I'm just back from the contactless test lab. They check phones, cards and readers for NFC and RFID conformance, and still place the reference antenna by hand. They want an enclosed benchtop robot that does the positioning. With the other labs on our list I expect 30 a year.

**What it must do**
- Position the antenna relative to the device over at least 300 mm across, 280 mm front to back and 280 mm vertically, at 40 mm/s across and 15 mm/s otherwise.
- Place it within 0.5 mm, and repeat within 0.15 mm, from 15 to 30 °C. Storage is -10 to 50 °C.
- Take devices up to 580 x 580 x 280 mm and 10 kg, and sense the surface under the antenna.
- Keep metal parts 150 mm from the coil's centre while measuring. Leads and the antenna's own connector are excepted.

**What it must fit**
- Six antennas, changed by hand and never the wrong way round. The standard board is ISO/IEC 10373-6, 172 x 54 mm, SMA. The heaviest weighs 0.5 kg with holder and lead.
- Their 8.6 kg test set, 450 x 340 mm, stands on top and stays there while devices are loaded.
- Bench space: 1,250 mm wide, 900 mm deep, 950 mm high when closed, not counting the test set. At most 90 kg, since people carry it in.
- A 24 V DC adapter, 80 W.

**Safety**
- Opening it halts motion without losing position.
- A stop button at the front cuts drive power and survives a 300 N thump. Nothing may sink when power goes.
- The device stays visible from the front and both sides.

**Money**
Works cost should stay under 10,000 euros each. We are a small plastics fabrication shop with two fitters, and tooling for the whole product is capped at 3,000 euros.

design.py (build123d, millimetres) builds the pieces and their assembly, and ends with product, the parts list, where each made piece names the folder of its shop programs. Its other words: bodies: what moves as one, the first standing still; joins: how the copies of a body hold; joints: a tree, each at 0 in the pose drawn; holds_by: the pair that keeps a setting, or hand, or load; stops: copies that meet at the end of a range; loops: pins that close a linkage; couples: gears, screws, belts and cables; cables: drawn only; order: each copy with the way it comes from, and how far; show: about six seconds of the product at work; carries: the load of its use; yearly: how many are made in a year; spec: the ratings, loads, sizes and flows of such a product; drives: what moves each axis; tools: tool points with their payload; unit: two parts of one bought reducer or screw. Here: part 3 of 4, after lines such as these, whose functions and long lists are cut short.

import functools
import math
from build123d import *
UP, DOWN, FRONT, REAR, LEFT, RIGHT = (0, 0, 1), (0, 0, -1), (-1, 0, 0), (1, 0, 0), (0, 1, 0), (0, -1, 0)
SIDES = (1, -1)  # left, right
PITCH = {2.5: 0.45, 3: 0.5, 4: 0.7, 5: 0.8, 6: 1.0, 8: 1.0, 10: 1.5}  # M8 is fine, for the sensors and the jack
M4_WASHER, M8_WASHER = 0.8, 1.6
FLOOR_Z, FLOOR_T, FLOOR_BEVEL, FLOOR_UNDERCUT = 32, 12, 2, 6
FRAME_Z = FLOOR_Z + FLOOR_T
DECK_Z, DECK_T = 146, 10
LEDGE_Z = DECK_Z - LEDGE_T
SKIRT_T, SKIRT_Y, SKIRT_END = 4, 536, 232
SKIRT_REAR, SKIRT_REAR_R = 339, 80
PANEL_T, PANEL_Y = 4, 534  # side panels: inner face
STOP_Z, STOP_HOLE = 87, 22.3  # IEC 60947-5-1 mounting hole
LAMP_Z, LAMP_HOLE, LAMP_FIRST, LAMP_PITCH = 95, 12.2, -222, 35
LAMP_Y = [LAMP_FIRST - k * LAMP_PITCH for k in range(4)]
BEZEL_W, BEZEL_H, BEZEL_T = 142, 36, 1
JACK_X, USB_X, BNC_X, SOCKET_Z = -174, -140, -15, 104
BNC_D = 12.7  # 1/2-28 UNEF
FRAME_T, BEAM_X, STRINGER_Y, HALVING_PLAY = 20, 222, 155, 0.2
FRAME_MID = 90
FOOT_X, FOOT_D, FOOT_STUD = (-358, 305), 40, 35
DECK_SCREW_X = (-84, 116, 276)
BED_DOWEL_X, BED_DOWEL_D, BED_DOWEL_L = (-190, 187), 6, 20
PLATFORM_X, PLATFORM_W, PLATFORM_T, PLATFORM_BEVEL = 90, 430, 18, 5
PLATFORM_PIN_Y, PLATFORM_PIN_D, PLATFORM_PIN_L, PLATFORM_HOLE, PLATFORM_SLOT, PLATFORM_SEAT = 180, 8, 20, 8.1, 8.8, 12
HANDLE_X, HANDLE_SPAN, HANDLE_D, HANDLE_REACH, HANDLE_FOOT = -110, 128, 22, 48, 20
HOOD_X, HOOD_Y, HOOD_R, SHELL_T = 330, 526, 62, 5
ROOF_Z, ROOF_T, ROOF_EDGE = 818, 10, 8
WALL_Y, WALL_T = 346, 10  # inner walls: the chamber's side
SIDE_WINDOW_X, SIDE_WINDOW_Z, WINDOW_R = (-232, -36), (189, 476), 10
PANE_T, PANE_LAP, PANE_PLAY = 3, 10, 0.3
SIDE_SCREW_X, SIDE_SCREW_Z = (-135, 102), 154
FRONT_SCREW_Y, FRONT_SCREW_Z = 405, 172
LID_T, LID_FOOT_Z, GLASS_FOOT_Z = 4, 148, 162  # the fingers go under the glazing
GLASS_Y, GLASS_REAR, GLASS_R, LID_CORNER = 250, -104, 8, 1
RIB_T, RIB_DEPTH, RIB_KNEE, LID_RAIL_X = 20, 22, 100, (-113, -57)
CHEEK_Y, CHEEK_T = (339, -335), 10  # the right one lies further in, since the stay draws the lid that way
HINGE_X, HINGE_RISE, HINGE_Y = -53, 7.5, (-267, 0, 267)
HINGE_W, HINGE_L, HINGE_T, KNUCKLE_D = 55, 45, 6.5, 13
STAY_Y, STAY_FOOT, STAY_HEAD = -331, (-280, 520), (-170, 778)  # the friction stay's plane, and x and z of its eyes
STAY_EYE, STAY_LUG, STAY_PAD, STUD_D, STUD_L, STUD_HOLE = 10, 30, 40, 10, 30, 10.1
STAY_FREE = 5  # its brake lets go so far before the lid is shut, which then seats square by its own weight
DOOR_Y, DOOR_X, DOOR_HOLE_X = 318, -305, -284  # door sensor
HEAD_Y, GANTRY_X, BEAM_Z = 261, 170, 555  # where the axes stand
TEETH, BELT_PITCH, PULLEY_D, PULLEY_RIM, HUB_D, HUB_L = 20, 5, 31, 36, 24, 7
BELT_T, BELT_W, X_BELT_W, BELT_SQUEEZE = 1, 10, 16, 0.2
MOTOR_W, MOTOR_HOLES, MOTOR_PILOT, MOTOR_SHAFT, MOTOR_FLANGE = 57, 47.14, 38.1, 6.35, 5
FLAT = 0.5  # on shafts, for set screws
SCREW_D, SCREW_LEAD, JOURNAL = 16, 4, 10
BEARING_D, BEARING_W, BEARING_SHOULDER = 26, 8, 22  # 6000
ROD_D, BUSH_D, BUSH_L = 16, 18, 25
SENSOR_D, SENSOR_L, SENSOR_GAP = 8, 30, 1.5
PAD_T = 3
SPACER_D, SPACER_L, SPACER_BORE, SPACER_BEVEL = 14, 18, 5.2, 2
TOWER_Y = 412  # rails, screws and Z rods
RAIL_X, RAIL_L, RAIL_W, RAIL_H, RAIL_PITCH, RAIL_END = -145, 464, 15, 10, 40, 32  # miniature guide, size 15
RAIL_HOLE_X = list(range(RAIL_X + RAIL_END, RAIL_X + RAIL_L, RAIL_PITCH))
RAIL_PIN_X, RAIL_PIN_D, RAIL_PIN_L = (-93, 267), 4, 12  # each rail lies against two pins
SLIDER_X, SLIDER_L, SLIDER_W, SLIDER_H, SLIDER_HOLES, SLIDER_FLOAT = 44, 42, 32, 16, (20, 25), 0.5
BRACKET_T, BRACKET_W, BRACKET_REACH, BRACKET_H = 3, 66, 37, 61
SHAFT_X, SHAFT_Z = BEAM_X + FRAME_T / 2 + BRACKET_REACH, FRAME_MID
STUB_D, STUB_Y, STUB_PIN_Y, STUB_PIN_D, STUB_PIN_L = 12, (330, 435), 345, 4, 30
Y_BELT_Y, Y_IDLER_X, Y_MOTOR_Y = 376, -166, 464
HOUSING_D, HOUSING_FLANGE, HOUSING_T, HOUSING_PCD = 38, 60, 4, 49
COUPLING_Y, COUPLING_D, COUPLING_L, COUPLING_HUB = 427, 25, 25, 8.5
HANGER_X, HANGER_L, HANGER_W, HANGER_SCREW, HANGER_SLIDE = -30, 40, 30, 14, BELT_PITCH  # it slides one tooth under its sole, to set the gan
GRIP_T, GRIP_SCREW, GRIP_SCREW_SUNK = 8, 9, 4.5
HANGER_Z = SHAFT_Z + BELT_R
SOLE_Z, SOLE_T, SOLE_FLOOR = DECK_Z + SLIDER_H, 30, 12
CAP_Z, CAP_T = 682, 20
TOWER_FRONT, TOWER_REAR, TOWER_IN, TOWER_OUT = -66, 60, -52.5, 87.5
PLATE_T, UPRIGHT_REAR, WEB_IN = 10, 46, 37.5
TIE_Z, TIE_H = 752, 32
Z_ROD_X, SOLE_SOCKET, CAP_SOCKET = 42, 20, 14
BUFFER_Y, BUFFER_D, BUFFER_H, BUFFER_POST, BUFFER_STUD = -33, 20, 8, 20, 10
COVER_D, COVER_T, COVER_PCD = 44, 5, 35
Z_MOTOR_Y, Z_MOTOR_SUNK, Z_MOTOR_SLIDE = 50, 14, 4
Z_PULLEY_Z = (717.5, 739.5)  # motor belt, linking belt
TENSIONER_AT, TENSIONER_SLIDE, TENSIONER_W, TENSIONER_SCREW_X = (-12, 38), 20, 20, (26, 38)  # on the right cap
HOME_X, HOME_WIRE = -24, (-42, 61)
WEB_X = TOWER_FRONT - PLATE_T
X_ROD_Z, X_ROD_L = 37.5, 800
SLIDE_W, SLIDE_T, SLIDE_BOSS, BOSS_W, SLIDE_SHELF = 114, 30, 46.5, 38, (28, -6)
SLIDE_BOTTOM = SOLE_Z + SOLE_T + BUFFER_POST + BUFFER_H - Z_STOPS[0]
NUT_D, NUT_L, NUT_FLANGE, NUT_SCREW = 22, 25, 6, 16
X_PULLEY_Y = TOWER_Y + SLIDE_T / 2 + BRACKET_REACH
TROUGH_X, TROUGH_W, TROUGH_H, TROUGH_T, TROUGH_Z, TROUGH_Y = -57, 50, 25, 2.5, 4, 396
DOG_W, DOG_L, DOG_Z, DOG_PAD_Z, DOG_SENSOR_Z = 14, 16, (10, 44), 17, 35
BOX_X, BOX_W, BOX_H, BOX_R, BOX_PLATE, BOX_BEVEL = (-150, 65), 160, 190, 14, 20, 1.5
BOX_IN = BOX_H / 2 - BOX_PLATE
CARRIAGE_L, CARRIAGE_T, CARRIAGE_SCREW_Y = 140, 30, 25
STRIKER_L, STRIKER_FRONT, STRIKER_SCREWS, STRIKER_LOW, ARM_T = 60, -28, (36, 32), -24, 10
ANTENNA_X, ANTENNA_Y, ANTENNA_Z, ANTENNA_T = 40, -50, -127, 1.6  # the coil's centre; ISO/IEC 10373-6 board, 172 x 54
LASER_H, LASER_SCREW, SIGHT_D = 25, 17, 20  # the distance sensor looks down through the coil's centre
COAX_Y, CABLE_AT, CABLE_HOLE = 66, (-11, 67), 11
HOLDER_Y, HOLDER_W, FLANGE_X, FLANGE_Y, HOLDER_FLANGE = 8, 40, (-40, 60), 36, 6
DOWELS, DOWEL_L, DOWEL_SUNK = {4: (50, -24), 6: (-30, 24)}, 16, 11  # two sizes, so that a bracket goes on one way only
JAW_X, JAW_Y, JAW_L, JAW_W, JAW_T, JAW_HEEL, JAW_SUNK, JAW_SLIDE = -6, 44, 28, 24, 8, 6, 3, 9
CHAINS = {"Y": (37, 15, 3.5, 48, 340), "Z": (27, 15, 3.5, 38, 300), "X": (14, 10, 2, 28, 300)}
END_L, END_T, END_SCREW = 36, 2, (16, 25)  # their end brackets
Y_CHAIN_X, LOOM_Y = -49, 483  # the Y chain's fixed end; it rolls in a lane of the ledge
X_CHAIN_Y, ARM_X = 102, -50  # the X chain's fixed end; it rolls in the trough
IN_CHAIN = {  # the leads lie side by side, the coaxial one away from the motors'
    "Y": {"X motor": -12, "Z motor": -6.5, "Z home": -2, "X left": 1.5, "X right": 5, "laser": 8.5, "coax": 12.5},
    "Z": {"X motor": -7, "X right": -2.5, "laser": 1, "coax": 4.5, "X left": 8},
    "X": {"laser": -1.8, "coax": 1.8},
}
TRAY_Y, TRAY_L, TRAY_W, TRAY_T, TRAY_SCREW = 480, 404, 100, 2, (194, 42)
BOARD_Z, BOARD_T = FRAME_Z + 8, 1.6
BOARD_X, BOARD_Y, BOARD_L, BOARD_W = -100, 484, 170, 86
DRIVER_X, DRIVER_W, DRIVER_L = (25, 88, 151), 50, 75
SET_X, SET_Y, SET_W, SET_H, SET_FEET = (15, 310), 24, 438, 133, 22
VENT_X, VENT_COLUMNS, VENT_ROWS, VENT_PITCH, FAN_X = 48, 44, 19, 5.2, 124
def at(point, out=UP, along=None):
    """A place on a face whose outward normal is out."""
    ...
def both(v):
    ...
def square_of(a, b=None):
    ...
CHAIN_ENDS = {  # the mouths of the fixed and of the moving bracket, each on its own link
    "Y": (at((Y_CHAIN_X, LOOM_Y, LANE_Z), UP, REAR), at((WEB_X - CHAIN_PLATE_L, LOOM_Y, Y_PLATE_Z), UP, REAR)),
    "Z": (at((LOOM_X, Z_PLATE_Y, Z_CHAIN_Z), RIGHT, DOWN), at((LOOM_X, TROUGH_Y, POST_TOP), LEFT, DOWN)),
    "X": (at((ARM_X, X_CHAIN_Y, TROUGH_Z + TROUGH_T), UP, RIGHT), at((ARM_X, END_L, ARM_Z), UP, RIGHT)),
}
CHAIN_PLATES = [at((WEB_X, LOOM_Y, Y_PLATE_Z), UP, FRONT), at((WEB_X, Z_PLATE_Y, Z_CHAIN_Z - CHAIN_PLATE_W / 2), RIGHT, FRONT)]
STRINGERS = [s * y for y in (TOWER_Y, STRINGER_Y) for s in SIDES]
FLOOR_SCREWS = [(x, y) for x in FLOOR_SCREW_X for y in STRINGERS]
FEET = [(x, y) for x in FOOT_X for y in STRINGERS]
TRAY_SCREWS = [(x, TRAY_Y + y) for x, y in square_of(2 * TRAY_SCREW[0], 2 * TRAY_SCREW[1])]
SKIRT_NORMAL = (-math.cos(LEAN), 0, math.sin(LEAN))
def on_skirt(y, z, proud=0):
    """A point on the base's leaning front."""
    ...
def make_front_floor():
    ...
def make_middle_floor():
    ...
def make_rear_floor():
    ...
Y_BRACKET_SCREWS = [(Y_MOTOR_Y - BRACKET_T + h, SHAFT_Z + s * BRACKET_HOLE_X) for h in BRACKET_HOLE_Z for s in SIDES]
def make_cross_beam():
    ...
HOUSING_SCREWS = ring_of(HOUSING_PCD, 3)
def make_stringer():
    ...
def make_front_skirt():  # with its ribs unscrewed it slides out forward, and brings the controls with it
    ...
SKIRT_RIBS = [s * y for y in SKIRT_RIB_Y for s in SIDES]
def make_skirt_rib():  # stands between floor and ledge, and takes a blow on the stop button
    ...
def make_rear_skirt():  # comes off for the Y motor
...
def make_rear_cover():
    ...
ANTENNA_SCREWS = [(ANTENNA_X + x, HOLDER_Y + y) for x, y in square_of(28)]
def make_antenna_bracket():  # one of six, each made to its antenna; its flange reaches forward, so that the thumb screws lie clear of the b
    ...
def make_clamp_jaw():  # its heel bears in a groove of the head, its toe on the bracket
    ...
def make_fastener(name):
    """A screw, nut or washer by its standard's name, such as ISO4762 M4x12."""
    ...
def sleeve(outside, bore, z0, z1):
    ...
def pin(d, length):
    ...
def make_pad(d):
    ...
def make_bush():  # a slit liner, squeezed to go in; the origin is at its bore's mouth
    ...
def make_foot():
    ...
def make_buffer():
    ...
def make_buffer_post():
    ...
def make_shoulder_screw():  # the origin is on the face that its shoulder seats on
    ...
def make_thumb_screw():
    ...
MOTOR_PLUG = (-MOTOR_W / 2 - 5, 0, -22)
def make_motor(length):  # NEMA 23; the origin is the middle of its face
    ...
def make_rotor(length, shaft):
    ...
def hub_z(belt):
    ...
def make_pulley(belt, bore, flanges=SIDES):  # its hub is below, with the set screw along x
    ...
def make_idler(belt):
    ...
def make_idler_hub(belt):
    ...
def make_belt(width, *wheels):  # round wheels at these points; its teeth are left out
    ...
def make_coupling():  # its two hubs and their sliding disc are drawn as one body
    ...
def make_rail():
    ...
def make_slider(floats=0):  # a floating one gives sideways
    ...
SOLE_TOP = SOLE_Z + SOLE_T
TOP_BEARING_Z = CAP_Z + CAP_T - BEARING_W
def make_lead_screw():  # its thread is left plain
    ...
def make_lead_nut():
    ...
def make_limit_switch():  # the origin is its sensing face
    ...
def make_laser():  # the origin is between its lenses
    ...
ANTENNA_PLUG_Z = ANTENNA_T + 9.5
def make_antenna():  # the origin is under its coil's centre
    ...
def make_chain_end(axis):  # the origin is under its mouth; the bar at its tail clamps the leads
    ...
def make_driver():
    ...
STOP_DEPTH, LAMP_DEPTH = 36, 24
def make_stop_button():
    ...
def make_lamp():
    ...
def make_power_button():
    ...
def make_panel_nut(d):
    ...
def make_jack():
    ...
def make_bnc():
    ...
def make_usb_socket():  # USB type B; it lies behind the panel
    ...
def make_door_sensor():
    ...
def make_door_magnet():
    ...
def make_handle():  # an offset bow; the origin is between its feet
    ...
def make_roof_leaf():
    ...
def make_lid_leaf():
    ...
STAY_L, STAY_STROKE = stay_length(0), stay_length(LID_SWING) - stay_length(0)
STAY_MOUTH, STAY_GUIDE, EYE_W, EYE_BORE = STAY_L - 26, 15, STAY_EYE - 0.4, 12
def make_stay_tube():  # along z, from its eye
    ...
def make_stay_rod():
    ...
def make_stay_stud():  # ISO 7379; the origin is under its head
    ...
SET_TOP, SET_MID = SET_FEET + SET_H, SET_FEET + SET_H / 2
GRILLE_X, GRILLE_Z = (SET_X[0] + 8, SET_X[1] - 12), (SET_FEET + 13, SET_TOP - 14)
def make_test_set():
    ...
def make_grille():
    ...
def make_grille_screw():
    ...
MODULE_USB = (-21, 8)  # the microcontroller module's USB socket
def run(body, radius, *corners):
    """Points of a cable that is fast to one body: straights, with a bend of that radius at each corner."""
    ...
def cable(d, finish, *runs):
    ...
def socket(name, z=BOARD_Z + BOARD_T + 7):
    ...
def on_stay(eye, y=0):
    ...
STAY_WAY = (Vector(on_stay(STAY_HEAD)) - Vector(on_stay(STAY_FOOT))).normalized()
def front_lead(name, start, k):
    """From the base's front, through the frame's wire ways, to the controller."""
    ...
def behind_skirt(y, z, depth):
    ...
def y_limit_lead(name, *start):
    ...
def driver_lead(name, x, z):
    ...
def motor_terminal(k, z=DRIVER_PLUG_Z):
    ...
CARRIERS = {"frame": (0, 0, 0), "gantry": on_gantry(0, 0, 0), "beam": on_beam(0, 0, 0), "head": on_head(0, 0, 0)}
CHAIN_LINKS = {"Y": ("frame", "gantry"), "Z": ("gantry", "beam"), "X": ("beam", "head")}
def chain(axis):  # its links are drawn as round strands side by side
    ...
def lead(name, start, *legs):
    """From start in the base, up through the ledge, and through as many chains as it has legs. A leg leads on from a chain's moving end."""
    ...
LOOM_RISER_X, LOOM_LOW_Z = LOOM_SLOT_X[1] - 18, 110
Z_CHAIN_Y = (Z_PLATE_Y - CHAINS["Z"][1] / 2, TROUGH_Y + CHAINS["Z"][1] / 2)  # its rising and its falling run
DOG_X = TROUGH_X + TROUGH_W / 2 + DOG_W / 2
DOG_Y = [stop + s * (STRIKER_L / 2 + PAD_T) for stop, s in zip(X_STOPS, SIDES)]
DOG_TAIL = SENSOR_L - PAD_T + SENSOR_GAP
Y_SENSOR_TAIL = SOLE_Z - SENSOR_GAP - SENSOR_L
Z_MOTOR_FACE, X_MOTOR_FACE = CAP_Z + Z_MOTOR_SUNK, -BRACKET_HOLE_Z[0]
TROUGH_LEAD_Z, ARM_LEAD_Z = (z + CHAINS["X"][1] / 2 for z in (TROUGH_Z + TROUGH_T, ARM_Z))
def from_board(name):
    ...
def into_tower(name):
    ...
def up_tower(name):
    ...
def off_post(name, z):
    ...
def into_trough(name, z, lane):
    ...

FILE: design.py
def to_x_chain(name, z, lane):
    """Along the trough's front wall, and back into the X chain's fixed end."""
    u = IN_CHAIN["X"][name]
    turn = X_CHAIN_Y - END_L - 14 - u
    return *into_trough(name, z, lane), (lane, turn, TROUGH_LEAD_Z), (ARM_X + u, turn, TROUGH_LEAD_Z)


def through_carriage(name):
    u = IN_CHAIN["X"][name]
    return (ARM_X + u, CABLE_AT[0] + u, ARM_LEAD_Z), (ANTENNA_X, CABLE_AT[0] + u, ARM_LEAD_Z)


def make_cables():
    usb = (USB_X, BOARD_Y + MODULE_USB[1])
    y_plug, z_plug, x_plug, right_turn = Y_MOTOR_Y - MOTOR_PLUG[2], Z_MOTOR_FACE + MOTOR_PLUG[2], X_MOTOR_FACE + MOTOR_PLUG[2], DOG_Y[1] - 60
    return [
        cable(4, "black rubber", run("frame", 13, (JACK_X, PANEL_Y + PANEL_T - 13, SOCKET_Z), socket("supply", SOCKET_Z), socket("supply"))),
        cable(3, "black rubber", run("frame", 10, (USB_X, PANEL_Y - 22, SOCKET_Z), (*usb, SOCKET_Z), (*usb, BOARD_Z + 6), (BOARD_X + MODULE_USB[0], usb[1], BOARD_Z + 6))),
        front_lead("stop", behind_skirt(0, STOP_Z, STOP_DEPTH), 0),
        *[front_lead(name, behind_skirt(y, LAMP_Z, LAMP_DEPTH - BEZEL_T), k + 2) for k, (name, y) in enumerate(zip(("power", "ready", "move", "home"), LAMP_Y))],
        front_lead("door", [(DOOR_X + 7, DOOR_Y, DECK_Z + 8), (DOOR_HOLE_X, DOOR_Y, DECK_Z + 8), (DOOR_HOLE_X, DOOR_Y, LEDGE_Z - 6)], 1),
        y_limit_lead("Y front", (Y_SENSOR_X[0], Y_BELT_Y, Y_SENSOR_TAIL), (Y_SENSOR_X[0], Y_BELT_Y, 118), (Y_SENSOR_X[0], 345, 118), (Y_SENSOR_X[0], 345, SHAFT_Z - 24)),
        y_limit_lead("Y rear", (Y_SENSOR_X[1], Y_BELT_Y, Y_SENSOR_TAIL), (Y_SENSOR_X[1], Y_BELT_Y, 118), (Y_SENSOR_X[1], 322, 118), (255, 322, 118), (200, 322, 90)),
        *[driver_lead(name, x, z) for name, x, z in zip(("X driver", "Z driver", "Y driver"), DRIVER_X, (86, 92, 98))],
        cable(5, "black rubber", run("frame", 16, motor_terminal(2), motor_terminal(2, SHAFT_Z), (190, y_plug, SHAFT_Z), (SHAFT_X + MOTOR_PLUG[0], y_plug, SHAFT_Z))),
        lead("Z motor", (motor_terminal(1), motor_terminal(1, 84)),
             (*into_tower("Z motor"), (-52, TOWER_Y + Z_MOTOR_Y, 645), (-52, TOWER_Y + Z_MOTOR_Y, z_plug), (MOTOR_PLUG[0], TOWER_Y + Z_MOTOR_Y, z_plug))),
        lead("Z home", from_board("Z home"),
             (*into_tower("Z home"), *[(HOME_WIRE[0], TOWER_Y + HOME_WIRE[1], z) for z in (650, 728)], (HOME_X, TOWER_Y, 728), (HOME_X, TOWER_Y, CAP_Z - SENSOR_GAP + SENSOR_L))),
        lead("X motor", (motor_terminal(0), motor_terminal(0, LOOM_LOW_Z)), up_tower("X motor"),
             (off_post("X motor", x_plug), (-62, 440, x_plug), (-46, X_PULLEY_Y, x_plug), (MOTOR_PLUG[0], X_PULLEY_Y, x_plug))),
        lead("X left", from_board("X left"), up_tower("X left"),
             (off_post("X left", DOG_SENSOR_Z - 1), (-68, Z_CHAIN_Y[1], DOG_SENSOR_Z - 1), (-68, 372, DOG_SENSOR_Z), (DOG_X, 350, DOG_SENSOR_Z), (DOG_X, DOG_Y[0] + DOG_TAIL, DOG_SENSOR_Z))),
        lead("X right", from_board("X right"), up_tower("X right"),
             (*into_trough("X right", 15, -77.5), (-77.5, DOG_Y[1], TROUGH_LEAD_Z), (-74, right_turn, DOG_SENSOR_Z), (DOG_X, right_turn, DOG_SENSOR_Z), (DOG_X, DOG_Y[1] - DOG_TAIL, DOG_SENSOR_Z))),
        lead("laser", from_board("laser"), up_tower("laser"), to_x_chain("laser", 19.5, -71), (*through_carriage("laser"), (ANTENNA_X, ANTENNA_Y + LASER_SCREW + 5, ARM_LEAD_Z))),
        lead("coax", ((BNC_X, PANEL_Y + PANEL_T - 16, SOCKET_Z), (BNC_X, LOOM_Y + IN_CHAIN["Y"]["coax"], SOCKET_Z)), up_tower("coax"), to_x_chain("coax", 24, -74.2),
             (*through_carriage("coax"), (ANTENNA_X, COAX_Y, ARM_LEAD_Z), (ANTENNA_X, COAX_Y, ANTENNA_Z + ANTENNA_PLUG_Z))),
        *[strand for axis in CHAINS for strand in chain(axis)],
    ]


# ---------------------------------------------------------------- screws: what each does, and its size
SCREWS = {  # set screws, and those screws of the axes that have no lock nut, are bought with a locking patch
    "Ledge screw": "ISO10642 M5x30", "Skirt screw": "ISO10642 M5x30", "Bed screw": "ISO10642 M5x25", "Hood screw": "ISO7380 M4x16",
    "Cleat screw": "ISO4762 M4x20", "Tray screw": "ISO4762 M4x12", "Board screw": "ISO7045 M3x6", "USB screw": "ISO7045 M3x10", "Door screw": "ISO7045 M3x20",
    "Hinge screw": "ISO10642 M5x30", "Stay washer": "ISO7089 M8", "Stay nut": "ISO10511 M8", "Rail screw": "ISO4762 M3x12", "Housing screw": "ISO4762 M4x16",
    "Bracket screw": "ISO4762 M4x12", "Motor screw": "ISO4762 M4x16", "Z motor screw": "ISO4762 M4x20", "Motor nut": "ISO10511 M4", "Slot washer": "ISO7089 M4", "Set screw": "ISO4026 M4x5",
    "Y axle": "ISO4762 M5x65", "X axle": "ISO4762 M5x55", "Z axle": "ISO4762 M5x45", "Axle washer": "ISO7089 M5", "Axle nut": "ISO10511 M5", "Tensioner screw": "ISO4762 M4x25",
    "Slider screw": "ISO4762 M3x16", "Hanger screw": "ISO4762 M4x25", "Hanger washer": "ISO7089 M4", "Grip screw": "ISO4762 M4x60", "Cover screw": "ISO4762 M3x12", "Lock nut": "ISO10511 M10", "Upright screw": "ISO10642 M5x20",
    "Web screw": "ISO7380 M5x20", "Spine screw": "ISO4762 M4x20", "Plate screw": "ISO4762 M4x20", "Nut screw": "ISO4762 M4x16", "Rod screw": "ISO4026 M5x10", "Trough screw": "ISO7045 M4x12",
}
NYLON_SCREWS = {  # some of each, except the laser's, come within 150 of the antenna
    "Floor screw": "ISO10642 M5x25", "Panel screw": "ISO7380 M4x16", "Deck screw": "ISO10642 M5x25", "Handle screw": "ISO10642 M6x30",
    "Head screw": "ISO10642 M5x35", "Clamp screw": "ISO4762 M4x20", "Laser screw": "ISO7045 M3x35", "Antenna screw": "ISO10642 M2.5x8", "Chain screw": "ISO10642 M3x8", "Chain nut": "ISO4032 M3",
}


def screws(name, points, out=UP, frames=(Location(),)):
    """Copies of a screw at points of each frame."""
    screw = make_fastener({**SCREWS, **NYLON_SCREWS}[name])
    return [frame * at(p, out) * screw for frame in frames for p in points]


def copies(piece, places):
    return [place * piece for place in places]


def set_screws(wheels):
    """wheels: (place, z of the screw, diameter of the shaft)."""
    return [s for place, z, d in wheels for s in screws("Set screw", [(d / 2 - FLAT + 5, 0, z)], REAR, [place])]


if __name__ == "__main__":
    HERE = Location()
    ON_DECK, IN_DECK = Location((0, 0, DECK_Z)), Location((0, 0, DECK_Z - DECK_T))
    FLOOR = Location((0, 0, FLOOR_Z))
    STOP = at(on_skirt(0, STOP_Z), SKIRT_NORMAL, RIGHT)
    LAMPS = [at(on_skirt(y, LAMP_Z, BEZEL_T), SKIRT_NORMAL, RIGHT) for y in LAMP_Y]
    JACK, BNC = (at((x, PANEL_Y + PANEL_T, SOCKET_Z), LEFT, REAR) for x in (JACK_X, BNC_X))
    PLATFORM_Z = DECK_Z + PLATFORM_T

    SHAFT = at((SHAFT_X, 0, SHAFT_Z), LEFT, UP)
    STUBS, Y_PULLEYS = ([at((SHAFT_X, s * y, SHAFT_Z), (0, s, 0), UP) for s in SIDES] for y in (STUB_Y[0], Y_BELT_Y))
    HOUSINGS = [at((SHAFT_X, s * (TOWER_Y + FRAME_T / 2), SHAFT_Z), (0, s, 0), REAR) for s in SIDES]
    Y_IDLERS = [at((Y_IDLER_X, s * Y_BELT_Y, SHAFT_Z), (0, -s, 0)) for s in SIDES]
    Y_BRACKET = at((SHAFT_X, Y_MOTOR_Y - BRACKET_T, SHAFT_Z), LEFT, UP)
    Y_MOTOR = at((SHAFT_X, Y_MOTOR_Y, SHAFT_Z), RIGHT, REAR)
    Y_ROTOR = at((SHAFT_X, Y_MOTOR_Y, SHAFT_Z), RIGHT, UP)
    COUPLING = SHAFT * Location((0, 0, COUPLING_Y))
    Y_AXLE_NUT = -BELT_W / 2 - 3 - SPACER_L - FRAME_T

    GANTRY = Location((GANTRY_X, 0, 0))
    TOWERS = [GANTRY * Location((0, s * TOWER_Y, 0)) for s in SIDES]
    UPRIGHTS = [TOWERS[0] * Location((0, TOWER_OUT, TOWER_MID)), TOWERS[1] * Location((0, -TOWER_OUT, TOWER_MID), (180, 0, 0))]
    WEBS = [t * Location((TOWER_FRONT - PLATE_T / 2, 0, 0), (0, 0, turn)) for t, turn in zip(TOWERS, (0, 180))]
    HANGERS = [GANTRY * Location((HANGER_X, s * Y_BELT_Y, HANGER_Z)) for s in SIDES]
    Z_MOTOR = TOWERS[0] * Location((0, Z_MOTOR_Y, Z_MOTOR_FACE))
    Z_DRIVE = TOWERS[0] * Location((0, Z_MOTOR_Y, Z_PULLEY_Z[0]))
    Z_PULLEYS = [TOWERS[k] * Location((0, 0, Z_PULLEY_Z[level])) for k, level in ((0, 0), (0, 1), (1, 1))]
    TENSIONER = TOWERS[1] * Location((*TENSIONER_AT, CAP_Z + CAP_T))
    Z_IDLER = TOWERS[1] * Location((*TENSIONER_AT, Z_PULLEY_Z[1]))
    TENSIONER_SCREWS = [(x - TENSIONER_AT[0], 0, TENSIONER_T) for x in TENSIONER_SCREW_X]
    Y_SWITCHES = [Location((x, Y_BELT_Y, SOLE_Z - SENSOR_GAP)) for x in Y_SENSOR_X]
    BEARINGS = [h * Location((0, 0, -SPIGOT_L)) for h in HOUSINGS] + [t * Location((0, 0, z)) for z in (SOLE_TOP - BEARING_W, TOP_BEARING_Z) for t in TOWERS]

    BEAM = Location((GANTRY_X, 0, BEAM_Z))
    SLIDES = [BEAM * Location((0, s * TOWER_Y, 0), (0, 0, turn)) for s, turn in zip(SIDES, (0, 180))]
    X_MOTOR = BEAM * Location((0, X_PULLEY_Y, X_MOTOR_FACE))
    X_PULLEY, X_IDLER = (BEAM * Location((0, s * X_PULLEY_Y, 0)) for s in SIDES)
    X_AXLE_NUT = X_MOTOR_FACE - IDLER_DROP
    DOGS = [BEAM * Location((DOG_X, y, 0), (0, 0, turn)) for y, turn in zip(DOG_Y, (0, 180))]

    HEAD = BEAM * Location((0, HEAD_Y, 0))
    ENDS = {axis: [Location(CARRIERS[body]) * end for body, end in zip(CHAIN_LINKS[axis], CHAIN_ENDS[axis])] for axis in CHAINS}
    PLATES = [GANTRY * place for place in CHAIN_PLATES]
    LASER_Z = BOX_IN - LASER_H
    HINGES = [Location((HINGE_X, y, ROOF_Z + HINGE_RISE)) for y in HINGE_Y]
    STAY = at(on_stay(STAY_FOOT), STAY_WAY, Vector(LEFT).cross(STAY_WAY))
    STUDS = [at(on_stay(eye, s * STAY_EYE / 2), (0, s, 0)) for eye, s in zip((STAY_FOOT, STAY_HEAD), SIDES)]
    TEST_SET = Location((0, SET_Y, ROOF_Z))
    GRILLES = [TEST_SET * at((0, y, 0), RIGHT, REAR) for y in (2.5 - SET_W / 2, SET_W / 2 - 1)]

    def in_towers(name, points, out=UP):
        """Screws of both towers; the right one is the mirror of the left."""
        return [c for s, t in zip(SIDES, TOWERS) for c in screws(name, [(x, s * y, z) for x, y, z in points], out, [t])]

    assembly = Compound(children=[
        FLOOR * make_middle_floor(),  # Middle floor-1
        FLOOR * make_front_floor(),  # Front floor-1
        FLOOR * make_rear_floor(),  # Rear floor-1
        *copies(make_cross_beam(), [Location((s * BEAM_X, 0, 0)) for s in SIDES]),  # Cross beam
        *copies(make_stringer(), [Location((0, y, 0)) for y in STRINGERS]),  # Stringer
        *screws("Floor screw", [(x, y, FLOOR_Z) for x, y in FLOOR_SCREWS], DOWN),  # Floor screw
        *copies(make_foot(), [Location((x, y, 0)) for x, y in FEET]),  # Foot
        HERE * make_front_skirt(),  # Front skirt-1
        *copies(make_skirt_rib(), [Location((0, y, 0)) for y in SKIRT_RIBS]),  # Skirt rib
        *screws("Skirt screw", [(x, y, DECK_Z) for x, y in SKIRT_SCREWS]),  # Skirt screw
        HERE * make_rear_skirt(),  # Rear skirt-1
        at((0, -PANEL_Y, 0), RIGHT, REAR) * make_side_panel(),  # Side panel-1
        at((0, PANEL_Y + PANEL_T, 0), RIGHT, REAR) * make_socket_panel(),  # Socket panel-1
        *[c for s in SIDES for c in screws("Panel screw", [(x, s * (PANEL_Y + PANEL_T), z) for x, z in PANEL_SCREWS], (0, s, 0))],  # Panel screw
        *screws("Panel screw", [(SKIRT_REAR, y, FRAME_MID) for y in STRINGERS], REAR),  # Panel screw
        JACK * make_jack(),  # Supply jack-1
        JACK * Location((0, 0, -PANEL_T)) * make_panel_nut(8),  # Jack nut-1
        BNC * make_bnc(),  # BNC socket-1
        BNC * Location((0, 0, -PANEL_T)) * make_panel_nut(BNC_D),  # BNC nut-1
        at((USB_X, PANEL_Y, SOCKET_Z), LEFT, REAR) * make_usb_socket(),  # USB socket-1
        *screws("USB screw", [(x, PANEL_Y + PANEL_T, z) for x, z in USB_SCREWS], LEFT),  # USB screw
        STOP * sleeve(40, STOP_HOLE, 0, 1),  # Stop disc-1
        STOP * make_stop_button(),  # Stop button-1
        STOP * Location((0, 0, -SKIRT_T)) * make_panel_nut(22),  # Stop nut-1
        at(on_skirt(sum(LAMP_Y) / len(LAMP_Y), LAMP_Z), SKIRT_NORMAL, RIGHT) * make_control_panel(),  # Control panel-1
        LAMPS[0] * make_power_button(),  # Power button-1
        LAMPS[1] * make_lamp(),  # Green lamp-1
        LAMPS[2] * make_lamp(),  # White lamp-1
        LAMPS[3] * make_lamp(),  # Blue lamp-1
        *copies(make_panel_nut(12), [p * Location((0, 0, -SKIRT_T - BEZEL_T)) for p in LAMPS]),  # Panel nut
        Location((0, TRAY_Y, FRAME_Z)) * make_tray(),  # Tray-1
        *copies(sleeve(4.2, 3, 0, BOARD_Z - FRAME_Z), [Location((x, y, FRAME_Z)) for x, y in STANDOFFS]),  # Standoff
        *screws("Tray screw", [(x, y, FRAME_Z + TRAY_T) for x, y in TRAY_SCREWS]),  # Tray screw
        Location((BOARD_X, BOARD_Y, BOARD_Z)) * make_controller(),  # Controller-1
        *copies(make_driver(), [Location((x, BOARD_Y, BOARD_Z)) for x in DRIVER_X]),  # Driver
        *screws("Board screw", [(x, y, BOARD_Z + BOARD_T) for x, y in STANDOFFS]),  # Board screw
        Location((0, 0, LEDGE_Z)) * make_ledge(),  # Ledge-1
        *screws("Ledge screw", [(x, y, DECK_Z) for x, y in LEDGE_SCREWS]),  # Ledge screw
        IN_DECK * make_deck(),  # Deck-1
        *screws("Deck screw", [(x, y, DECK_Z) for x, y in DECK_SCREWS]),  # Deck screw
        IN_DECK * make_left_rail_bed(),  # Left rail bed-1
        IN_DECK * make_right_rail_bed(),  # Right rail bed-1
        *screws("Bed screw", [(x, s * TOWER_Y, DECK_Z) for s in SIDES for x in DECK_SCREW_X]),  # Bed screw
        *copies(pin(BED_DOWEL_D, BED_DOWEL_L), [Location((x, s * TOWER_Y, DECK_Z - BED_DOWEL_L)) for s in SIDES for x in BED_DOWEL_X]),  # Bed dowel
        *copies(pin(RAIL_PIN_D, RAIL_PIN_L), [IN_DECK * Location((x, s * RAIL_PIN_Y, 0)) for s in SIDES for x in RAIL_PIN_X]),  # Rail pin
        *copies(pin(PLATFORM_PIN_D, PLATFORM_PIN_L), [IN_DECK * Location((x, y, 0)) for x, y in PLATFORM_PINS]),  # Platform pin
        Location((PLATFORM_X, 0, DECK_Z)) * make_platform(),  # Platform-1
        Location((HANDLE_X, 0, PLATFORM_Z)) * make_handle(),  # Handle-1
        *screws("Handle screw", [(x, y, DECK_Z) for x, y in HANDLE_SCREWS], DOWN),  # Handle screw
        Location((DOOR_X, DOOR_Y, DECK_Z)) * make_door_sensor(),  # Door sensor-1
        *screws("Door screw", [(x, y, DECK_Z + 12) for x, y in DOOR_SCREWS]),  # Door screw
        *copies(make_side_cleat(), SIDE_CLEATS),  # Side cleat
        *copies(make_front_cleat(), FRONT_CLEATS),  # Front cleat
        *screws("Cleat screw", [(x, y, 9) for x, y in CLEAT_HOLES], UP, SIDE_CLEATS + FRONT_CLEATS),  # Cleat screw

        SHAFT * make_cross_shaft(),  # Cross shaft-1
        *copies(make_shaft_end(), STUBS),  # Shaft end
        *copies(pin(STUB_PIN_D, STUB_PIN_L), [Location((SHAFT_X, s * STUB_PIN_Y, SHAFT_Z - STUB_PIN_L / 2)) for s in SIDES]),  # Shaft pin
        *copies(make_pulley(BELT_W, STUB_D), Y_PULLEYS),  # Y pulley
        *copies(make_bearing_housing(), HOUSINGS),  # Bearing housing
        *screws("Housing screw", [(x, y, HOUSING_T) for x, y in HOUSING_SCREWS], UP, HOUSINGS),  # Housing screw
        *copies(sleeve(15.1, JOURNAL, 0, BEARING_W), BEARINGS),  # Inner ring
        *copies(sleeve(BEARING_D, 15.3, 0, BEARING_W), BEARINGS),  # Outer ring
        COUPLING * make_coupling(),  # Coupling-1
        *copies(make_motor_bracket(), [Y_BRACKET, X_MOTOR]),  # Motor bracket
        *screws("Bracket screw", [(BEAM_X + FRAME_T / 2 + BRACKET_T, y, z) for y, z in Y_BRACKET_SCREWS], REAR),  # Bracket screw
        Y_MOTOR * make_motor(56),  # Y motor-1
        Y_ROTOR * make_rotor(56, 20),  # Y rotor-1

        *screws("Motor screw", [(x, y, -MOTOR_FLANGE) for x, y in square_of(MOTOR_HOLES)], DOWN, [Y_MOTOR, X_MOTOR]),  # Motor screw
        *screws("Motor nut", [(x, y, BRACKET_T) for x, y in square_of(MOTOR_HOLES)], UP, [Y_MOTOR, X_MOTOR]),  # Motor nut
        *copies(make_idler(BELT_W), Y_IDLERS),  # Y idler
        *copies(make_idler_hub(BELT_W), Y_IDLERS),  # Y idler hub
        *copies(make_idler_spacer(), [i * Location((0, 0, Y_AXLE_NUT + FRAME_T)) for i in Y_IDLERS] + [X_IDLER * Location((0, 0, X_AXLE_NUT + BRACKET_T))]),  # Idler spacer
        *screws("Y axle", [(0, 0, BELT_W / 2 + 3)], UP, Y_IDLERS),  # Y axle
        *screws("Axle washer", [(0, 0, Y_AXLE_NUT)], DOWN, Y_IDLERS),  # Axle washer
        *screws("Axle nut", [(0, 0, Y_AXLE_NUT - 1)], DOWN, Y_IDLERS),  # Axle nut
        *copies(make_belt(BELT_W, (Y_IDLER_X, 0), (SHAFT_X, 0)), [at((0, s * Y_BELT_Y, SHAFT_Z), LEFT, REAR) for s in SIDES]),  # Y belt
        *copies(make_rail(), [Location((RAIL_X, s * TOWER_Y, DECK_Z)) for s in SIDES]),  # Rail
        *screws("Rail screw", [(x, s * TOWER_Y, DECK_Z + RAIL_H - 4.5) for s in SIDES for x in RAIL_HOLE_X]),  # Rail screw
        *copies(make_pad(8), [at((x, s * Y_BELT_Y, DECK_Z - DECK_T / 2), out) for s in SIDES for x, out in zip(BED_SLOT, (FRONT, REAR))]),  # Y pad
        *copies(make_limit_switch(), Y_SWITCHES),  # Limit switch
        *copies(make_panel_nut(SENSOR_D), [at((x, Y_BELT_Y, DECK_Z), DOWN, LEFT) for x in Y_SENSOR_X]),  # Switch nut

        *copies(make_slider(), [TOWERS[0] * Location((s * SLIDER_X, 0, DECK_Z)) for s in SIDES]),  # Slider
        *copies(make_slider(SLIDER_FLOAT), [TOWERS[1] * Location((s * SLIDER_X, 0, DECK_Z)) for s in SIDES]),  # Floating slider
        TOWERS[0] * Location((0, 0, SOLE_Z)) * make_left_sole(),  # Left sole-1
        TOWERS[1] * Location((0, 0, SOLE_Z)) * make_right_sole(),  # Right sole-1
        *in_towers("Slider screw", [(x, y, SOLE_Z + SOLE_FLOOR) for x, y in SLIDER_SCREWS]),  # Slider screw
        *copies(make_belt_hanger(), HANGERS),  # Belt hanger
        *copies(make_belt_grip(), HANGERS),  # Belt grip
        *screws("Grip screw", [(x, y, HANGER_H - GRIP_SCREW_SUNK) for x, y in GRIP_SCREWS], UP, HANGERS),  # Grip screw
        *in_towers("Hanger washer", [(x, y, SOLE_Z + SOLE_FLOOR) for x, y in HANGER_SCREWS]),  # Hanger washer
        *in_towers("Hanger screw", [(x, y, SOLE_Z + SOLE_FLOOR + M4_WASHER) for x, y in HANGER_SCREWS]),  # Hanger screw
        *copies(make_bearing_cover(), [t * Location((0, 0, SOLE_TOP), (0, 0, turn)) for t, turn in zip(TOWERS, (0, 180))]),  # Bearing cover
        *in_towers("Cover screw", [(x, y, SOLE_TOP + COVER_T) for x, y in COVER_SCREWS]),  # Cover screw
        *copies(make_lead_screw(), TOWERS),  # Lead screw
        *copies(sleeve(14, JOURNAL + 0.1, 0, 1), [t * Location((0, 0, SOLE_TOP - BEARING_W - 1)) for t in TOWERS]),  # Shim
        *screws("Lock nut", [(0, 0, SOLE_TOP - BEARING_W - 1)], DOWN, TOWERS),  # Lock nut
        *copies(make_buffer_post(), [t * Location((0, s * BUFFER_Y, SOLE_TOP)) for s, t in zip(SIDES, TOWERS)]),  # Buffer post
        *copies(make_buffer(), [t * Location((0, s * BUFFER_Y, SOLE_TOP + BUFFER_POST)) for s, t in zip(SIDES, TOWERS)]),  # Buffer
        *copies(pin(ROD_D - 0.03, Z_ROD_L), [t * Location((x, y, SOLE_TOP - SOLE_SOCKET)) for t in TOWERS for x, y in Z_RODS]),  # Z rod
        TOWERS[0] * Location((0, 0, CAP_Z)) * make_left_cap(),  # Left cap-1
        TOWERS[1] * Location((0, 0, CAP_Z)) * make_right_cap(),  # Right cap-1
        *copies(make_pad(10), [t * Location((0, s * BUFFER_Y, CAP_Z)) for s, t in zip(SIDES, TOWERS)]),  # Pad
        TOWERS[0] * at((HOME_X, 0, CAP_Z - SENSOR_GAP), DOWN) * make_limit_switch(),  # Limit switch-3
        TOWERS[0] * at((HOME_X, 0, CAP_Z + CAP_T), DOWN, LEFT) * make_panel_nut(SENSOR_D),  # Switch nut-3
        *copies(make_upright(), UPRIGHTS),  # Upright
        *screws("Upright screw", [(x, PLATE_T, z) for x, z in UPRIGHT_SCREWS], LEFT, UPRIGHTS),  # Upright screw
        *copies(make_web(), WEBS),  # Web
        GANTRY * Location((TOWER_FRONT, 0, TIE_Z)) * make_top_tie(),  # Top tie-1
        *in_towers("Web screw", [(WEB_X, y, z) for y, z in WEB_SCREWS], FRONT),  # Web screw
        *in_towers("Spine screw", [(WEB_X, y, z) for y, z in SPINE_SCREWS], FRONT),  # Spine screw
        *copies(make_chain_plate(), PLATES),  # Chain plate
        *screws("Plate screw", [(x - PLATE_T, y, z) for x, y, z in CHAIN_PLATE_SCREWS], FRONT, PLATES),  # Plate screw
        *copies(make_chain_end("Y"), ENDS["Y"]),  # Y chain end
        *copies(make_chain_end("Z"), ENDS["Z"]),  # Z chain end
        *copies(make_chain_end("X"), ENDS["X"]),  # X chain end
        *screws("Chain screw", [(x, 0, END_T) for x in END_SCREW], UP, ENDS["Y"] + ENDS["Z"] + ENDS["X"]),  # Chain screw
        *screws("Chain nut", [(x, 0, -TROUGH_T) for x in END_SCREW], DOWN, ENDS["X"][:1]),  # Chain nut
        Z_MOTOR * make_motor(56),  # Motor-1
        Z_MOTOR * make_rotor(56, 20),  # Rotor-1
        *screws("Z motor screw", [(x, y, -MOTOR_FLANGE) for x, y in square_of(MOTOR_HOLES)], DOWN, [Z_MOTOR]),  # Z motor screw
        *screws("Slot washer", [(x, y, CAP_T - Z_MOTOR_SUNK) for x, y in square_of(MOTOR_HOLES)], UP, [Z_MOTOR]),  # Slot washer
        *screws("Motor nut", [(x, y, CAP_T - Z_MOTOR_SUNK + M4_WASHER) for x, y in square_of(MOTOR_HOLES)], UP, [Z_MOTOR]),  # Motor nut
        Z_DRIVE * make_pulley(BELT_W, MOTOR_SHAFT),  # Z motor pulley-1
        *copies(make_pulley(BELT_W, JOURNAL, [-1]), Z_PULLEYS[::2]),  # Z pulley
        Z_PULLEYS[1] * make_pulley(BELT_W, JOURNAL),  # Linking pulley-1
        TOWERS[0] * Location((0, 0, Z_PULLEY_Z[0])) * make_belt(BELT_W, (0, 0), (0, Z_MOTOR_Y)),  # Z motor belt-1
        TOWERS[1] * Location((0, 0, Z_PULLEY_Z[1])) * make_belt(BELT_W, (0, 0), (0, 2 * TOWER_Y), TENSIONER_AT),  # Linking belt-1
        TENSIONER * make_tensioner(),  # Tensioner-1
        *screws("Slot washer", TENSIONER_SCREWS, UP, [TENSIONER]),  # Slot washer
        *screws("Tensioner screw", [(x, y, z + M4_WASHER) for x, y, z in TENSIONER_SCREWS], UP, [TENSIONER]),  # Tensioner screw
        TENSIONER * Location((0, 0, TENSIONER_T)) * make_idler_spacer(),  # Idler spacer-4
        Z_IDLER * make_idler(BELT_W),  # Z idler-1
        Z_IDLER * make_idler_hub(BELT_W),  # Z idler hub-1
        *screws("Z axle", [(0, 0, BELT_W / 2 + 3)], UP, [Z_IDLER]),  # Z axle

        *copies(make_z_slide(), SLIDES),  # Z slide
        *copies(make_bush(), [s * at((x, y, z), out) for s in SLIDES for z, out in SLIDE_ENDS for x, y in Z_RODS]),  # Bush
        *copies(make_lead_nut(), [s * Location((0, 0, SLIDE_BOTTOM)) for s in SLIDES]),  # Lead nut
        *screws("Nut screw", [(s * NUT_SCREW, 0, SLIDE_BOTTOM - NUT_FLANGE) for s in SIDES], DOWN, SLIDES),  # Nut screw
        *copies(pin(ROD_D - 0.03, X_ROD_L), [BEAM * at((0, -X_ROD_L / 2, s * X_ROD_Z), LEFT) for s in SIDES]),  # Beam rod
        *screws("Rod screw", [((ROD_D - 0.03) / 2 + 10, ROD_SCREW_Y, s * X_ROD_Z) for s in SIDES], REAR, SLIDES),  # Rod screw
        BEAM * Location((0, -X_PULLEY_Y, X_MOTOR_FACE), (0, 0, 180)) * make_idler_bracket(),  # Idler bracket-1
        *screws("Bracket screw", [(x, SLIDE_T / 2 + BRACKET_T, z) for x, z in SLIDE_BRACKET_SCREWS], LEFT, SLIDES),  # Bracket screw
        X_MOTOR * make_motor(41),  # X motor-1
        X_MOTOR * make_rotor(41, 24),  # X rotor-1
        X_PULLEY * make_pulley(X_BELT_W, MOTOR_SHAFT),  # X pulley-1
        X_IDLER * make_idler(X_BELT_W),  # X idler-1
        X_IDLER * make_idler_hub(X_BELT_W),  # X idler hub-1
        *screws("X axle", [(0, 0, X_BELT_W / 2 + 3)], UP, [X_IDLER]),  # X axle
        *screws("Axle washer", [(0, 0, X_AXLE_NUT)], DOWN, [X_IDLER]),  # Axle washer
        *screws("Axle nut", [(0, 0, X_AXLE_NUT - 1)], DOWN, [X_IDLER]),  # Axle nut
        BEAM * make_belt(X_BELT_W, (0, -X_PULLEY_Y), (0, X_PULLEY_Y)),  # X belt-1
        *set_screws([(p, hub_z(BELT_W), STUB_D) for p in Y_PULLEYS] + [(SHAFT, y, d) for y, d in zip(COUPLING_SCREW_Y, (JOURNAL, MOTOR_SHAFT))]),  # Set screw
        *set_screws([(Z_DRIVE, hub_z(BELT_W), MOTOR_SHAFT), *[(p, hub_z(BELT_W), JOURNAL) for p in Z_PULLEYS], (X_PULLEY, hub_z(X_BELT_W), MOTOR_SHAFT)]),  # Set screw
        BEAM * at((TROUGH_X, 0, TROUGH_Z), UP, LEFT) * make_trough(),  # Trough-1
        *screws("Trough screw", [(x, y, TROUGH_Z + TROUGH_T) for x, y in TROUGH_SCREWS], UP, [BEAM]),  # Trough screw
        *copies(make_shoulder_screw(), [BEAM * Location((x, y, TROUGH_Z)) for x, y in SHOULDER_SCREWS]),  # Shoulder screw
        *copies(make_stop_block(), DOGS),  # Stop block
        *copies(make_pad(10), [d * at((0, 0, DOG_PAD_Z), LEFT) for d in DOGS]),  # Pad
        *copies(make_limit_switch(), [d * at((0, SENSOR_GAP - PAD_T, DOG_SENSOR_Z), RIGHT) for d in DOGS]),  # Limit switch
        *copies(make_panel_nut(SENSOR_D), [d * at((0, DOG_L, DOG_SENSOR_Z), RIGHT, UP) for d in DOGS]),  # Switch nut
        BEAM * Location((0, TROUGH_Y, 0)) * make_loom_post(),  # Loom post-1

        HEAD * make_carriage(),  # Carriage-1
        *copies(make_bush(), [HEAD * at((0, s * CARRIAGE_L / 2, t * X_ROD_Z), (0, s, 0)) for s in SIDES for t in SIDES]),  # Bush
        HEAD * make_belt_clamp(),  # Belt clamp-1
        *screws("Clamp screw", [(STRIKER_FRONT + 4.5, y, z) for y, z in square_of(*STRIKER_SCREWS)], FRONT, [HEAD]),  # Clamp screw
        HEAD * Location((0, 0, BOX_IN)) * make_head_top(),  # Head top-1
        HEAD * Location((0, 0, -BOX_IN)) * make_head_bottom(),  # Head bottom-1
        *[c for s in SIDES for c in screws("Head screw", [(0, t * CARRIAGE_SCREW_Y, s * BOX_H / 2) for t in SIDES], (0, 0, s), [HEAD])],  # Head screw
        HEAD * make_front_cover(),  # Front cover-1
        HEAD * make_rear_cover(),  # Rear cover-1
        HEAD * Location((ANTENNA_X, ANTENNA_Y, LASER_Z)) * make_laser(),  # Distance sensor-1
        *screws("Laser screw", [(x, y, LASER_Z) for x, y in LASER_SCREWS], DOWN, [HEAD]),  # Laser screw
        HEAD * Location((*DOWELS[4], DOWEL_SUNK - DOWEL_L - BOX_H / 2)) * pin(4, DOWEL_L),  # Dowel-1
        HEAD * Location((*DOWELS[6], DOWEL_SUNK - DOWEL_L - BOX_H / 2)) * pin(6, DOWEL_L),  # Large dowel-1
        HEAD * Location((0, 0, -BOX_H / 2)) * make_antenna_bracket(),  # Antenna bracket-1
        HEAD * Location((ANTENNA_X, ANTENNA_Y, ANTENNA_Z)) * make_antenna(),  # Antenna-1
        *screws("Antenna screw", [(x, y, ANTENNA_Z) for x, y in ANTENNA_SCREWS], DOWN, [HEAD]),  # Antenna screw
        *copies(make_clamp_jaw(), [HEAD * Location((x, y, -BOX_H / 2), (0, 0, turn)) for (x, y), turn in zip(JAW_SCREWS, (90, -90))]),  # Clamp jaw
        *copies(make_thumb_screw(), [HEAD * at((x, y, -BOX_H / 2 - HOLDER_FLANGE - JAW_T), DOWN) for x, y in JAW_SCREWS]),  # Thumb screw

        Location((0, 0, ROOF_Z - ROOF_T)) * make_roof(),  # Roof-1
        Location((0, 0, ROOF_Z - ROOF_T - RIB_T)) * make_roof_rail(),  # Roof rail-1
        ON_DECK * make_left_shell(),  # Left shell-1
        ON_DECK * make_right_shell(),  # Right shell-1
        Location((0, WALL_Y + WALL_T / 2, 0)) * make_inner_wall(),  # Inner wall-1
        Location((0, -WALL_Y - WALL_T / 2, 0)) * make_stay_wall(),  # Stay wall-1
        at((HOOD_X - SHELL_T, 0, 0), REAR, LEFT) * make_rear_panel(),  # Rear panel-1
        at((HOOD_X - SHELL_T, 0, 0), REAR, LEFT) * make_rear_pane(),  # Rear pane-1
        *copies(make_side_pane(), [at((x, y, 0), RIGHT, REAR) for y in (HOOD_Y - SHELL_T, SHELL_T + PANE_T - HOOD_Y) for x in (0, -sum(SIDE_WINDOW_X))]),  # Side pane
        *[c for s in SIDES for c in screws("Hood screw", [(x, s * HOOD_Y, SIDE_SCREW_Z) for x in SIDE_SCREW_X], (0, s, 0))],  # Hood screw
        *screws("Hood screw", [(-HOOD_X, s * FRONT_SCREW_Y, FRONT_SCREW_Z) for s in SIDES], FRONT),  # Hood screw
        HERE * make_lid_skin(),  # Lid skin-1
        HERE * make_lid_glazing(),  # Lid glazing-1
        *copies(make_lid_rib(), [Location((0, s * GLASS_Y, 0)) for s in SIDES]),  # Lid rib
        *copies(make_lid_cheek(), [Location((0, y, 0)) for y in CHEEK_Y]),  # Lid cheek
        *copies(make_lid_strap(), [at((LID_T - HOOD_X, s * GLASS_Y, 0), REAR, LEFT) for s in SIDES]),  # Lid strap
        Location((0, 0, ROOF_Z - LID_T - RIB_T)) * make_lid_rail(),  # Lid rail-1
        Location((LID_T - HOOD_X, DOOR_Y, LID_FOOT_Z + 1)) * make_door_magnet(),  # Door magnet-1
        Location((0, STAY_Y + (STAY_EYE + RIB_T) / 2, 0)) * make_stay_rib(),  # Stay rib-1
        at((STAY_FOOT[0], -WALL_Y, STAY_FOOT[1]), LEFT, REAR) * make_stay_pad(),  # Stay pad-1
        STAY * make_stay_tube(),  # Stay tube-1
        STAY * make_stay_rod(),  # Stay rod-1
        *copies(sleeve(EYE_BORE, STUD_D + 0.1, *both(EYE_W / 2)), [STAY * at((0, 0, z), LEFT) for z in (0, STAY_L)]),  # Stay bush
        *copies(make_stay_stud(), STUDS),  # Stay stud
        *screws("Stay washer", [(0, 0, -STUD_L)], DOWN, STUDS),  # Stay washer
        *screws("Stay nut", [(0, 0, -STUD_L - M8_WASHER)], DOWN, STUDS),  # Stay nut
        *copies(make_roof_leaf(), HINGES),  # Roof leaf
        *copies(make_lid_leaf(), HINGES),  # Lid leaf
        *copies(pin(5, HINGE_L + 1), [h * at((0, -(HINGE_L + 1) / 2, 0), LEFT) for h in HINGES]),  # Hinge pin
        *screws("Hinge screw", [(x, y, ROOF_Z + HINGE_T) for side in SIDES for x, y in hinge_screws(side)]),  # Hinge screw

        TEST_SET * make_test_set(),  # Test set-1
        *copies(make_grille(), GRILLES),  # Test set grille
        TEST_SET * at((FAN_X, 14 - SET_W / 2, SET_MID), RIGHT) * pin(80, 11),  # Test set fan-1
        *copies(make_grille_screw(), [GRILLES[0] * Location((x, z, 1.5)) for x in (GRILLE_X[0] + 10, GRILLE_X[1] - 10) for z in (GRILLE_Z[0] + 6, GRILLE_Z[1] - 6)]),  # Test set screw
    ])


# ---------------------------------------------------------------- the product
HOOD_PAINT, BASE_PAINT, LAMINATE = "#c9cfcc paint", "#eceeee paint", "#4a3a2e plastic"
MADE = {  # material, finish
    "Middle floor": ("ABS", BASE_PAINT), "Front floor": ("ABS", BASE_PAINT), "Rear floor": ("ABS", BASE_PAINT),
    "Cross beam": ("phenolic laminate", LAMINATE), "Stringer": ("phenolic laminate", LAMINATE),
    "Front skirt": ("ABS", BASE_PAINT), "Rear skirt": ("ABS", BASE_PAINT), "Side panel": ("ABS", BASE_PAINT), "Socket panel": ("ABS", BASE_PAINT),
    "Control panel": ("ABS", "#e4e7e8 plastic"), "Tray": ("aluminium 5052-H32", "aluminium"), "Controller": ("FR4", "green plastic"),
    "Ledge": ("ABS", BASE_PAINT), "Deck": ("phenolic laminate", "#d4d8da plastic"), "Left rail bed": ("phenolic laminate", LAMINATE), "Right rail bed": ("phenolic laminate", LAMINATE),
    "Platform": ("PVC", "#cdd2cc plastic"), "Side cleat": ("PVC", "grey plastic"), "Front cleat": ("PVC", "grey plastic"),
    "Cross shaft": ("phenolic laminate", LAMINATE), "Bearing housing": ("acetal (POM)", "white plastic"), "Motor bracket": ("aluminium 5052-H32", "aluminium"),
    "Idler bracket": ("aluminium 5052-H32", "aluminium"), "Idler spacer": ("aluminium 6061-T6", "aluminium"), "Belt hanger": ("acetal (POM)", "white plastic"), "Belt grip": ("aluminium 6061-T6", "aluminium"),
    "Left sole": ("phenolic laminate", LAMINATE), "Right sole": ("phenolic laminate", LAMINATE), "Left cap": ("phenolic laminate", LAMINATE), "Right cap": ("phenolic laminate", LAMINATE),
    "Upright": ("phenolic laminate", LAMINATE), "Web": ("phenolic laminate", LAMINATE), "Top tie": ("phenolic laminate", "#d4d8da plastic"), "Bearing cover": ("acetal (POM)", "white plastic"),
    "Z slide": ("acetal (POM)", "black plastic"), "Trough": ("PVC", "black plastic"), "Stop block": ("PVC", "black plastic"),
    "Carriage": ("acetal (POM)", "black plastic"), "Belt clamp": ("acetal (POM)", "black plastic"), "Head top": ("ABS", HOOD_PAINT), "Head bottom": ("ABS", HOOD_PAINT),
    "Front cover": ("ABS", HOOD_PAINT), "Rear cover": ("ABS", HOOD_PAINT), "Antenna bracket": ("acetal (POM)", "white plastic"), "Clamp jaw": ("acetal (POM)", "white plastic"),
    "Roof": ("ABS", HOOD_PAINT), "Roof rail": ("ABS", "#b4b9b8 plastic"), "Left shell": ("ABS", HOOD_PAINT), "Right shell": ("ABS", HOOD_PAINT), "Inner wall": ("ABS", "#77797a plastic"),
    "Rear panel": ("ABS", HOOD_PAINT), "Rear pane": ("acrylic", "clear"), "Side pane": ("acrylic", "clear"),
    "Lid skin": ("ABS", HOOD_PAINT), "Lid glazing": ("acrylic", "clear"), "Lid rib": ("ABS", "#77797a plastic"), "Lid rail": ("ABS", "#b4b9b8 plastic"),
    "Stay rib": ("ABS", "#77797a plastic"), "Stay pad": ("ABS", "#77797a plastic"), "Stay wall": ("ABS", "#77797a plastic"),
    "Tensioner": ("aluminium 6061-T6", "aluminium"), "Loom post": ("PVC", "black plastic"), "Chain plate": ("PVC", "black plastic"), "Skirt rib": ("ABS", "#b4b9b8 plastic"),
    "Lid cheek": ("ABS", "#77797a plastic"), "Lid strap": ("ABS", "#77797a plastic"), "Shaft end": ("stainless steel 303", "stainless steel"),
}


def thread(male, d, start, end, pitch=None):
    return {"male": male, "d": d, "pitch": pitch or PITCH[d], "from": list(start), "to": list(end)}


def bought(name, finish, material, grams, *threads, **more):
    return {"bought": name, "finish": finish, "material": material, "grams": grams, **({"threads": list(threads)} if threads else {}), **more}


def bought_pulley(belt, bore, flanges="two flanges"):
    return bought(f"timing pulley T5, {TEETH} teeth, {flanges}, for {belt} mm belt, bore {bore}", "aluminium", "aluminium 6061-T6", 30 + belt,
                  thread(False, 4, (HUB_D / 2, 0, hub_z(belt)), (bore / 2, 0, hub_z(belt))))


def bought_lamp(colour, finish):
    return bought(f"panel lamp 12 mm, {colour} LED 24 V 20 mA", finish, "PC", 6, thread(True, 12, (0, 0, 0), (0, 0, -14), 1))


NYLON_DENSITY = 0.00114  # g/mm3
STEPPER = "stepper motor NEMA 23 x 56, 1.8 deg, 1.26 N m, 2 A, 24 V"
Y_STEPPER = "stepper motor NEMA 23 x 56, 0.9 deg, 1.26 N m, 2 A, 24 V"
X_STEPPER = "stepper motor NEMA 23 x 41, 0.9 deg, 0.55 N m, 1.5 A, 24 V"
GUIDE = f"miniature linear guide size 15, anodised rail {RAIL_L} long, two polymer-lined carriages with adjustable play, fixed or floating"
LEAD_SCREW = "lead screw Tr16x4, stainless, machined ends, with preloaded polymer flange nut"
STAY_UNIT = f"telescopic lid stay, stainless rod 8 in aluminium tube 16, bushed eyes, one-way friction brake 160 N, free over the last {STAY_FREE} mm in, latching when fully out, stroke {STAY_STROKE:.0f}"
HINGE = "hinge 55 x 45, polyamide, stainless pin"
IDLER_UNIT, X_IDLER_UNIT = (f"toothed idler T5, {TEETH} teeth, for {w} mm belt, on two ball bearings" for w in (BELT_W, X_BELT_W))
TEST_SET_UNIT = "Agilent T1141A RFID HF test set"
BOUGHT = {
    **{name: {"bought": size} for name, size in SCREWS.items()},

    **{name: {"bought": size, "finish": "white plastic", "material": "PA6", "grams": round(make_fastener(size).volume * NYLON_DENSITY, 2)} for name, size in NYLON_SCREWS.items()},
    "Hood screw": {"bought": SCREWS["Hood screw"], "finish": HOOD_PAINT}, "Ledge screw": {"bought": SCREWS["Ledge screw"], "finish": BASE_PAINT},
    "Skirt screw": {"bought": SCREWS["Skirt screw"], "finish": BASE_PAINT},
    "Hinge screw": {"bought": SCREWS["Hinge screw"], "finish": "#b0937f plastic", "material": "PPS-GF40", "grams": 0.9},
    "Handle screw": {"bought": NYLON_SCREWS["Handle screw"], "finish": "#b0937f plastic", "material": "PPS-GF40", "grams": 1.6},
    "Foot": bought(f"machine foot 40 x 32, rubber with a polyamide stud M10 x {FOOT_STUD}", "black rubber", "PA6", 60, thread(True, 10, (0, 0, FLOOR_Z + FOOT_STUD), (0, 0, FLOOR_Z))),
    "Supply jack": {"bought": "JACK 5.5x2.1"},
    **{name: bought("panel nut M8x1", "nickel", "brass C360", 2, thread(False, 8, (0, 0, 0), (0, 0, -3))) for name in ("Jack nut", "Switch nut")},
    "BNC socket": bought("BNC bulkhead socket 50 ohm, 1/2-28 UNEF", "nickel", "brass C360", 12, thread(True, BNC_D, (0, 0, 0), (0, 0, -10), 25.4 / 28)),
    "BNC nut": bought("panel nut 1/2-28 UNEF", "nickel", "brass C360", 3, thread(False, BNC_D, (0, 0, 0), (0, 0, -3), 25.4 / 28)),
    "Panel nut": bought("panel nut M12x1", "nickel", "brass C360", 3, thread(False, 12, (0, 0, 0), (0, 0, -3), 1)),
    "USB socket": bought("USB type B panel socket with lead", "black plastic", "PVC", 15, *[thread(False, 3, (x - USB_X, 0, 0), (x - USB_X, 0, -7)) for x, _ in USB_SCREWS]),
    "Stop disc": bought("emergency stop legend disc 40", "#e8cc1a plastic", "PVC", 1),
    "Stop button": bought("emergency stop button 22 mm, latching, normally closed, 24 V 3 A", "#c0202c plastic", "PA6", 30, thread(True, 22, (0, 0, 1), (0, 0, -14), 1)),
    "Stop nut": bought("panel nut M22x1", "black plastic", "PA6", 2, thread(False, 22, (0, 0, 0), (0, 0, -3), 1)),
    "Power button": bought("latching push switch 12 mm, square, lit, 24 V 5 A", "#b8f0cc plastic", "PC", 8, thread(True, 12, (0, 0, 0), (0, 0, -14), 1)),
    "Green lamp": bought_lamp("green", "#109a58 plastic"), "White lamp": bought_lamp("white", "#d8d8e0 plastic"), "Blue lamp": bought_lamp("blue", "#1f3f98 plastic"),
    "Standoff": {"bought": "STANDOFF M3x8"},
    "Driver": bought("stepper driver board TB6600, 24 V 4 A, 8 or 16 microsteps", "#1f7a4a plastic", "FR4", 75),
    **{name: {"bought": f"ISO2338 {d}x{length}", "finish": "white plastic", "material": "glass-fibre epoxy", "grams": grams}
       for name, d, length, grams in (("Platform pin", PLATFORM_PIN_D, PLATFORM_PIN_L, 1.9), ("Dowel", 4, DOWEL_L, 0.4), ("Large dowel", 6, DOWEL_L, 0.9))},
    **{name: {"bought": f"ISO2338 {d}x{length}"} for name, d, length in (("Bed dowel", BED_DOWEL_D, BED_DOWEL_L), ("Rail pin", RAIL_PIN_D, RAIL_PIN_L), ("Shaft pin", STUB_PIN_D, STUB_PIN_L))},
    "Handle": bought("offset bow handle 128, polyamide, M6", "black plastic", "PA6", 90, *[thread(False, 6, (0, y, 0), (0, y, 15)) for _, y in HANDLE_SCREWS]),
    "Door sensor": bought("magnetic door switch, reed, 24 V 0.4 A", "black plastic", "PA6", 10),
    "Door magnet": bought("actuator magnet for the door switch, self-adhesive", "black plastic", "ABS", 9),
    "Y pulley": bought_pulley(BELT_W, STUB_D), "Z pulley": bought_pulley(BELT_W, JOURNAL, "one flange"), "Z motor pulley": bought_pulley(BELT_W, MOTOR_SHAFT), "X pulley": bought_pulley(X_BELT_W, MOTOR_SHAFT),
    "Linking pulley": bought_pulley(BELT_W, JOURNAL),  # it guides the long belt on the left, as the idler does on the right
    "Inner ring": {"bought": "BEARING 6000"}, "Outer ring": {"bought": "BEARING 6000"},
    "Coupling": bought("Oldham coupling 25 x 25, bores 10 and 6.35", "aluminium", "aluminium 6061-T6", 26,
                       *[thread(False, 4, (COUPLING_D / 2, 0, y - COUPLING_Y), (d / 2, 0, y - COUPLING_Y)) for y, d in zip(COUPLING_SCREW_Y, (JOURNAL, MOTOR_SHAFT))]),
    "Motor": bought(STEPPER, "black paint", "mild steel S235", 520), "Rotor": bought(STEPPER, "steel", "steel C45", 180),
    "Y motor": bought(Y_STEPPER, "black paint", "mild steel S235", 520), "Y rotor": bought(Y_STEPPER, "steel", "steel C45", 180),
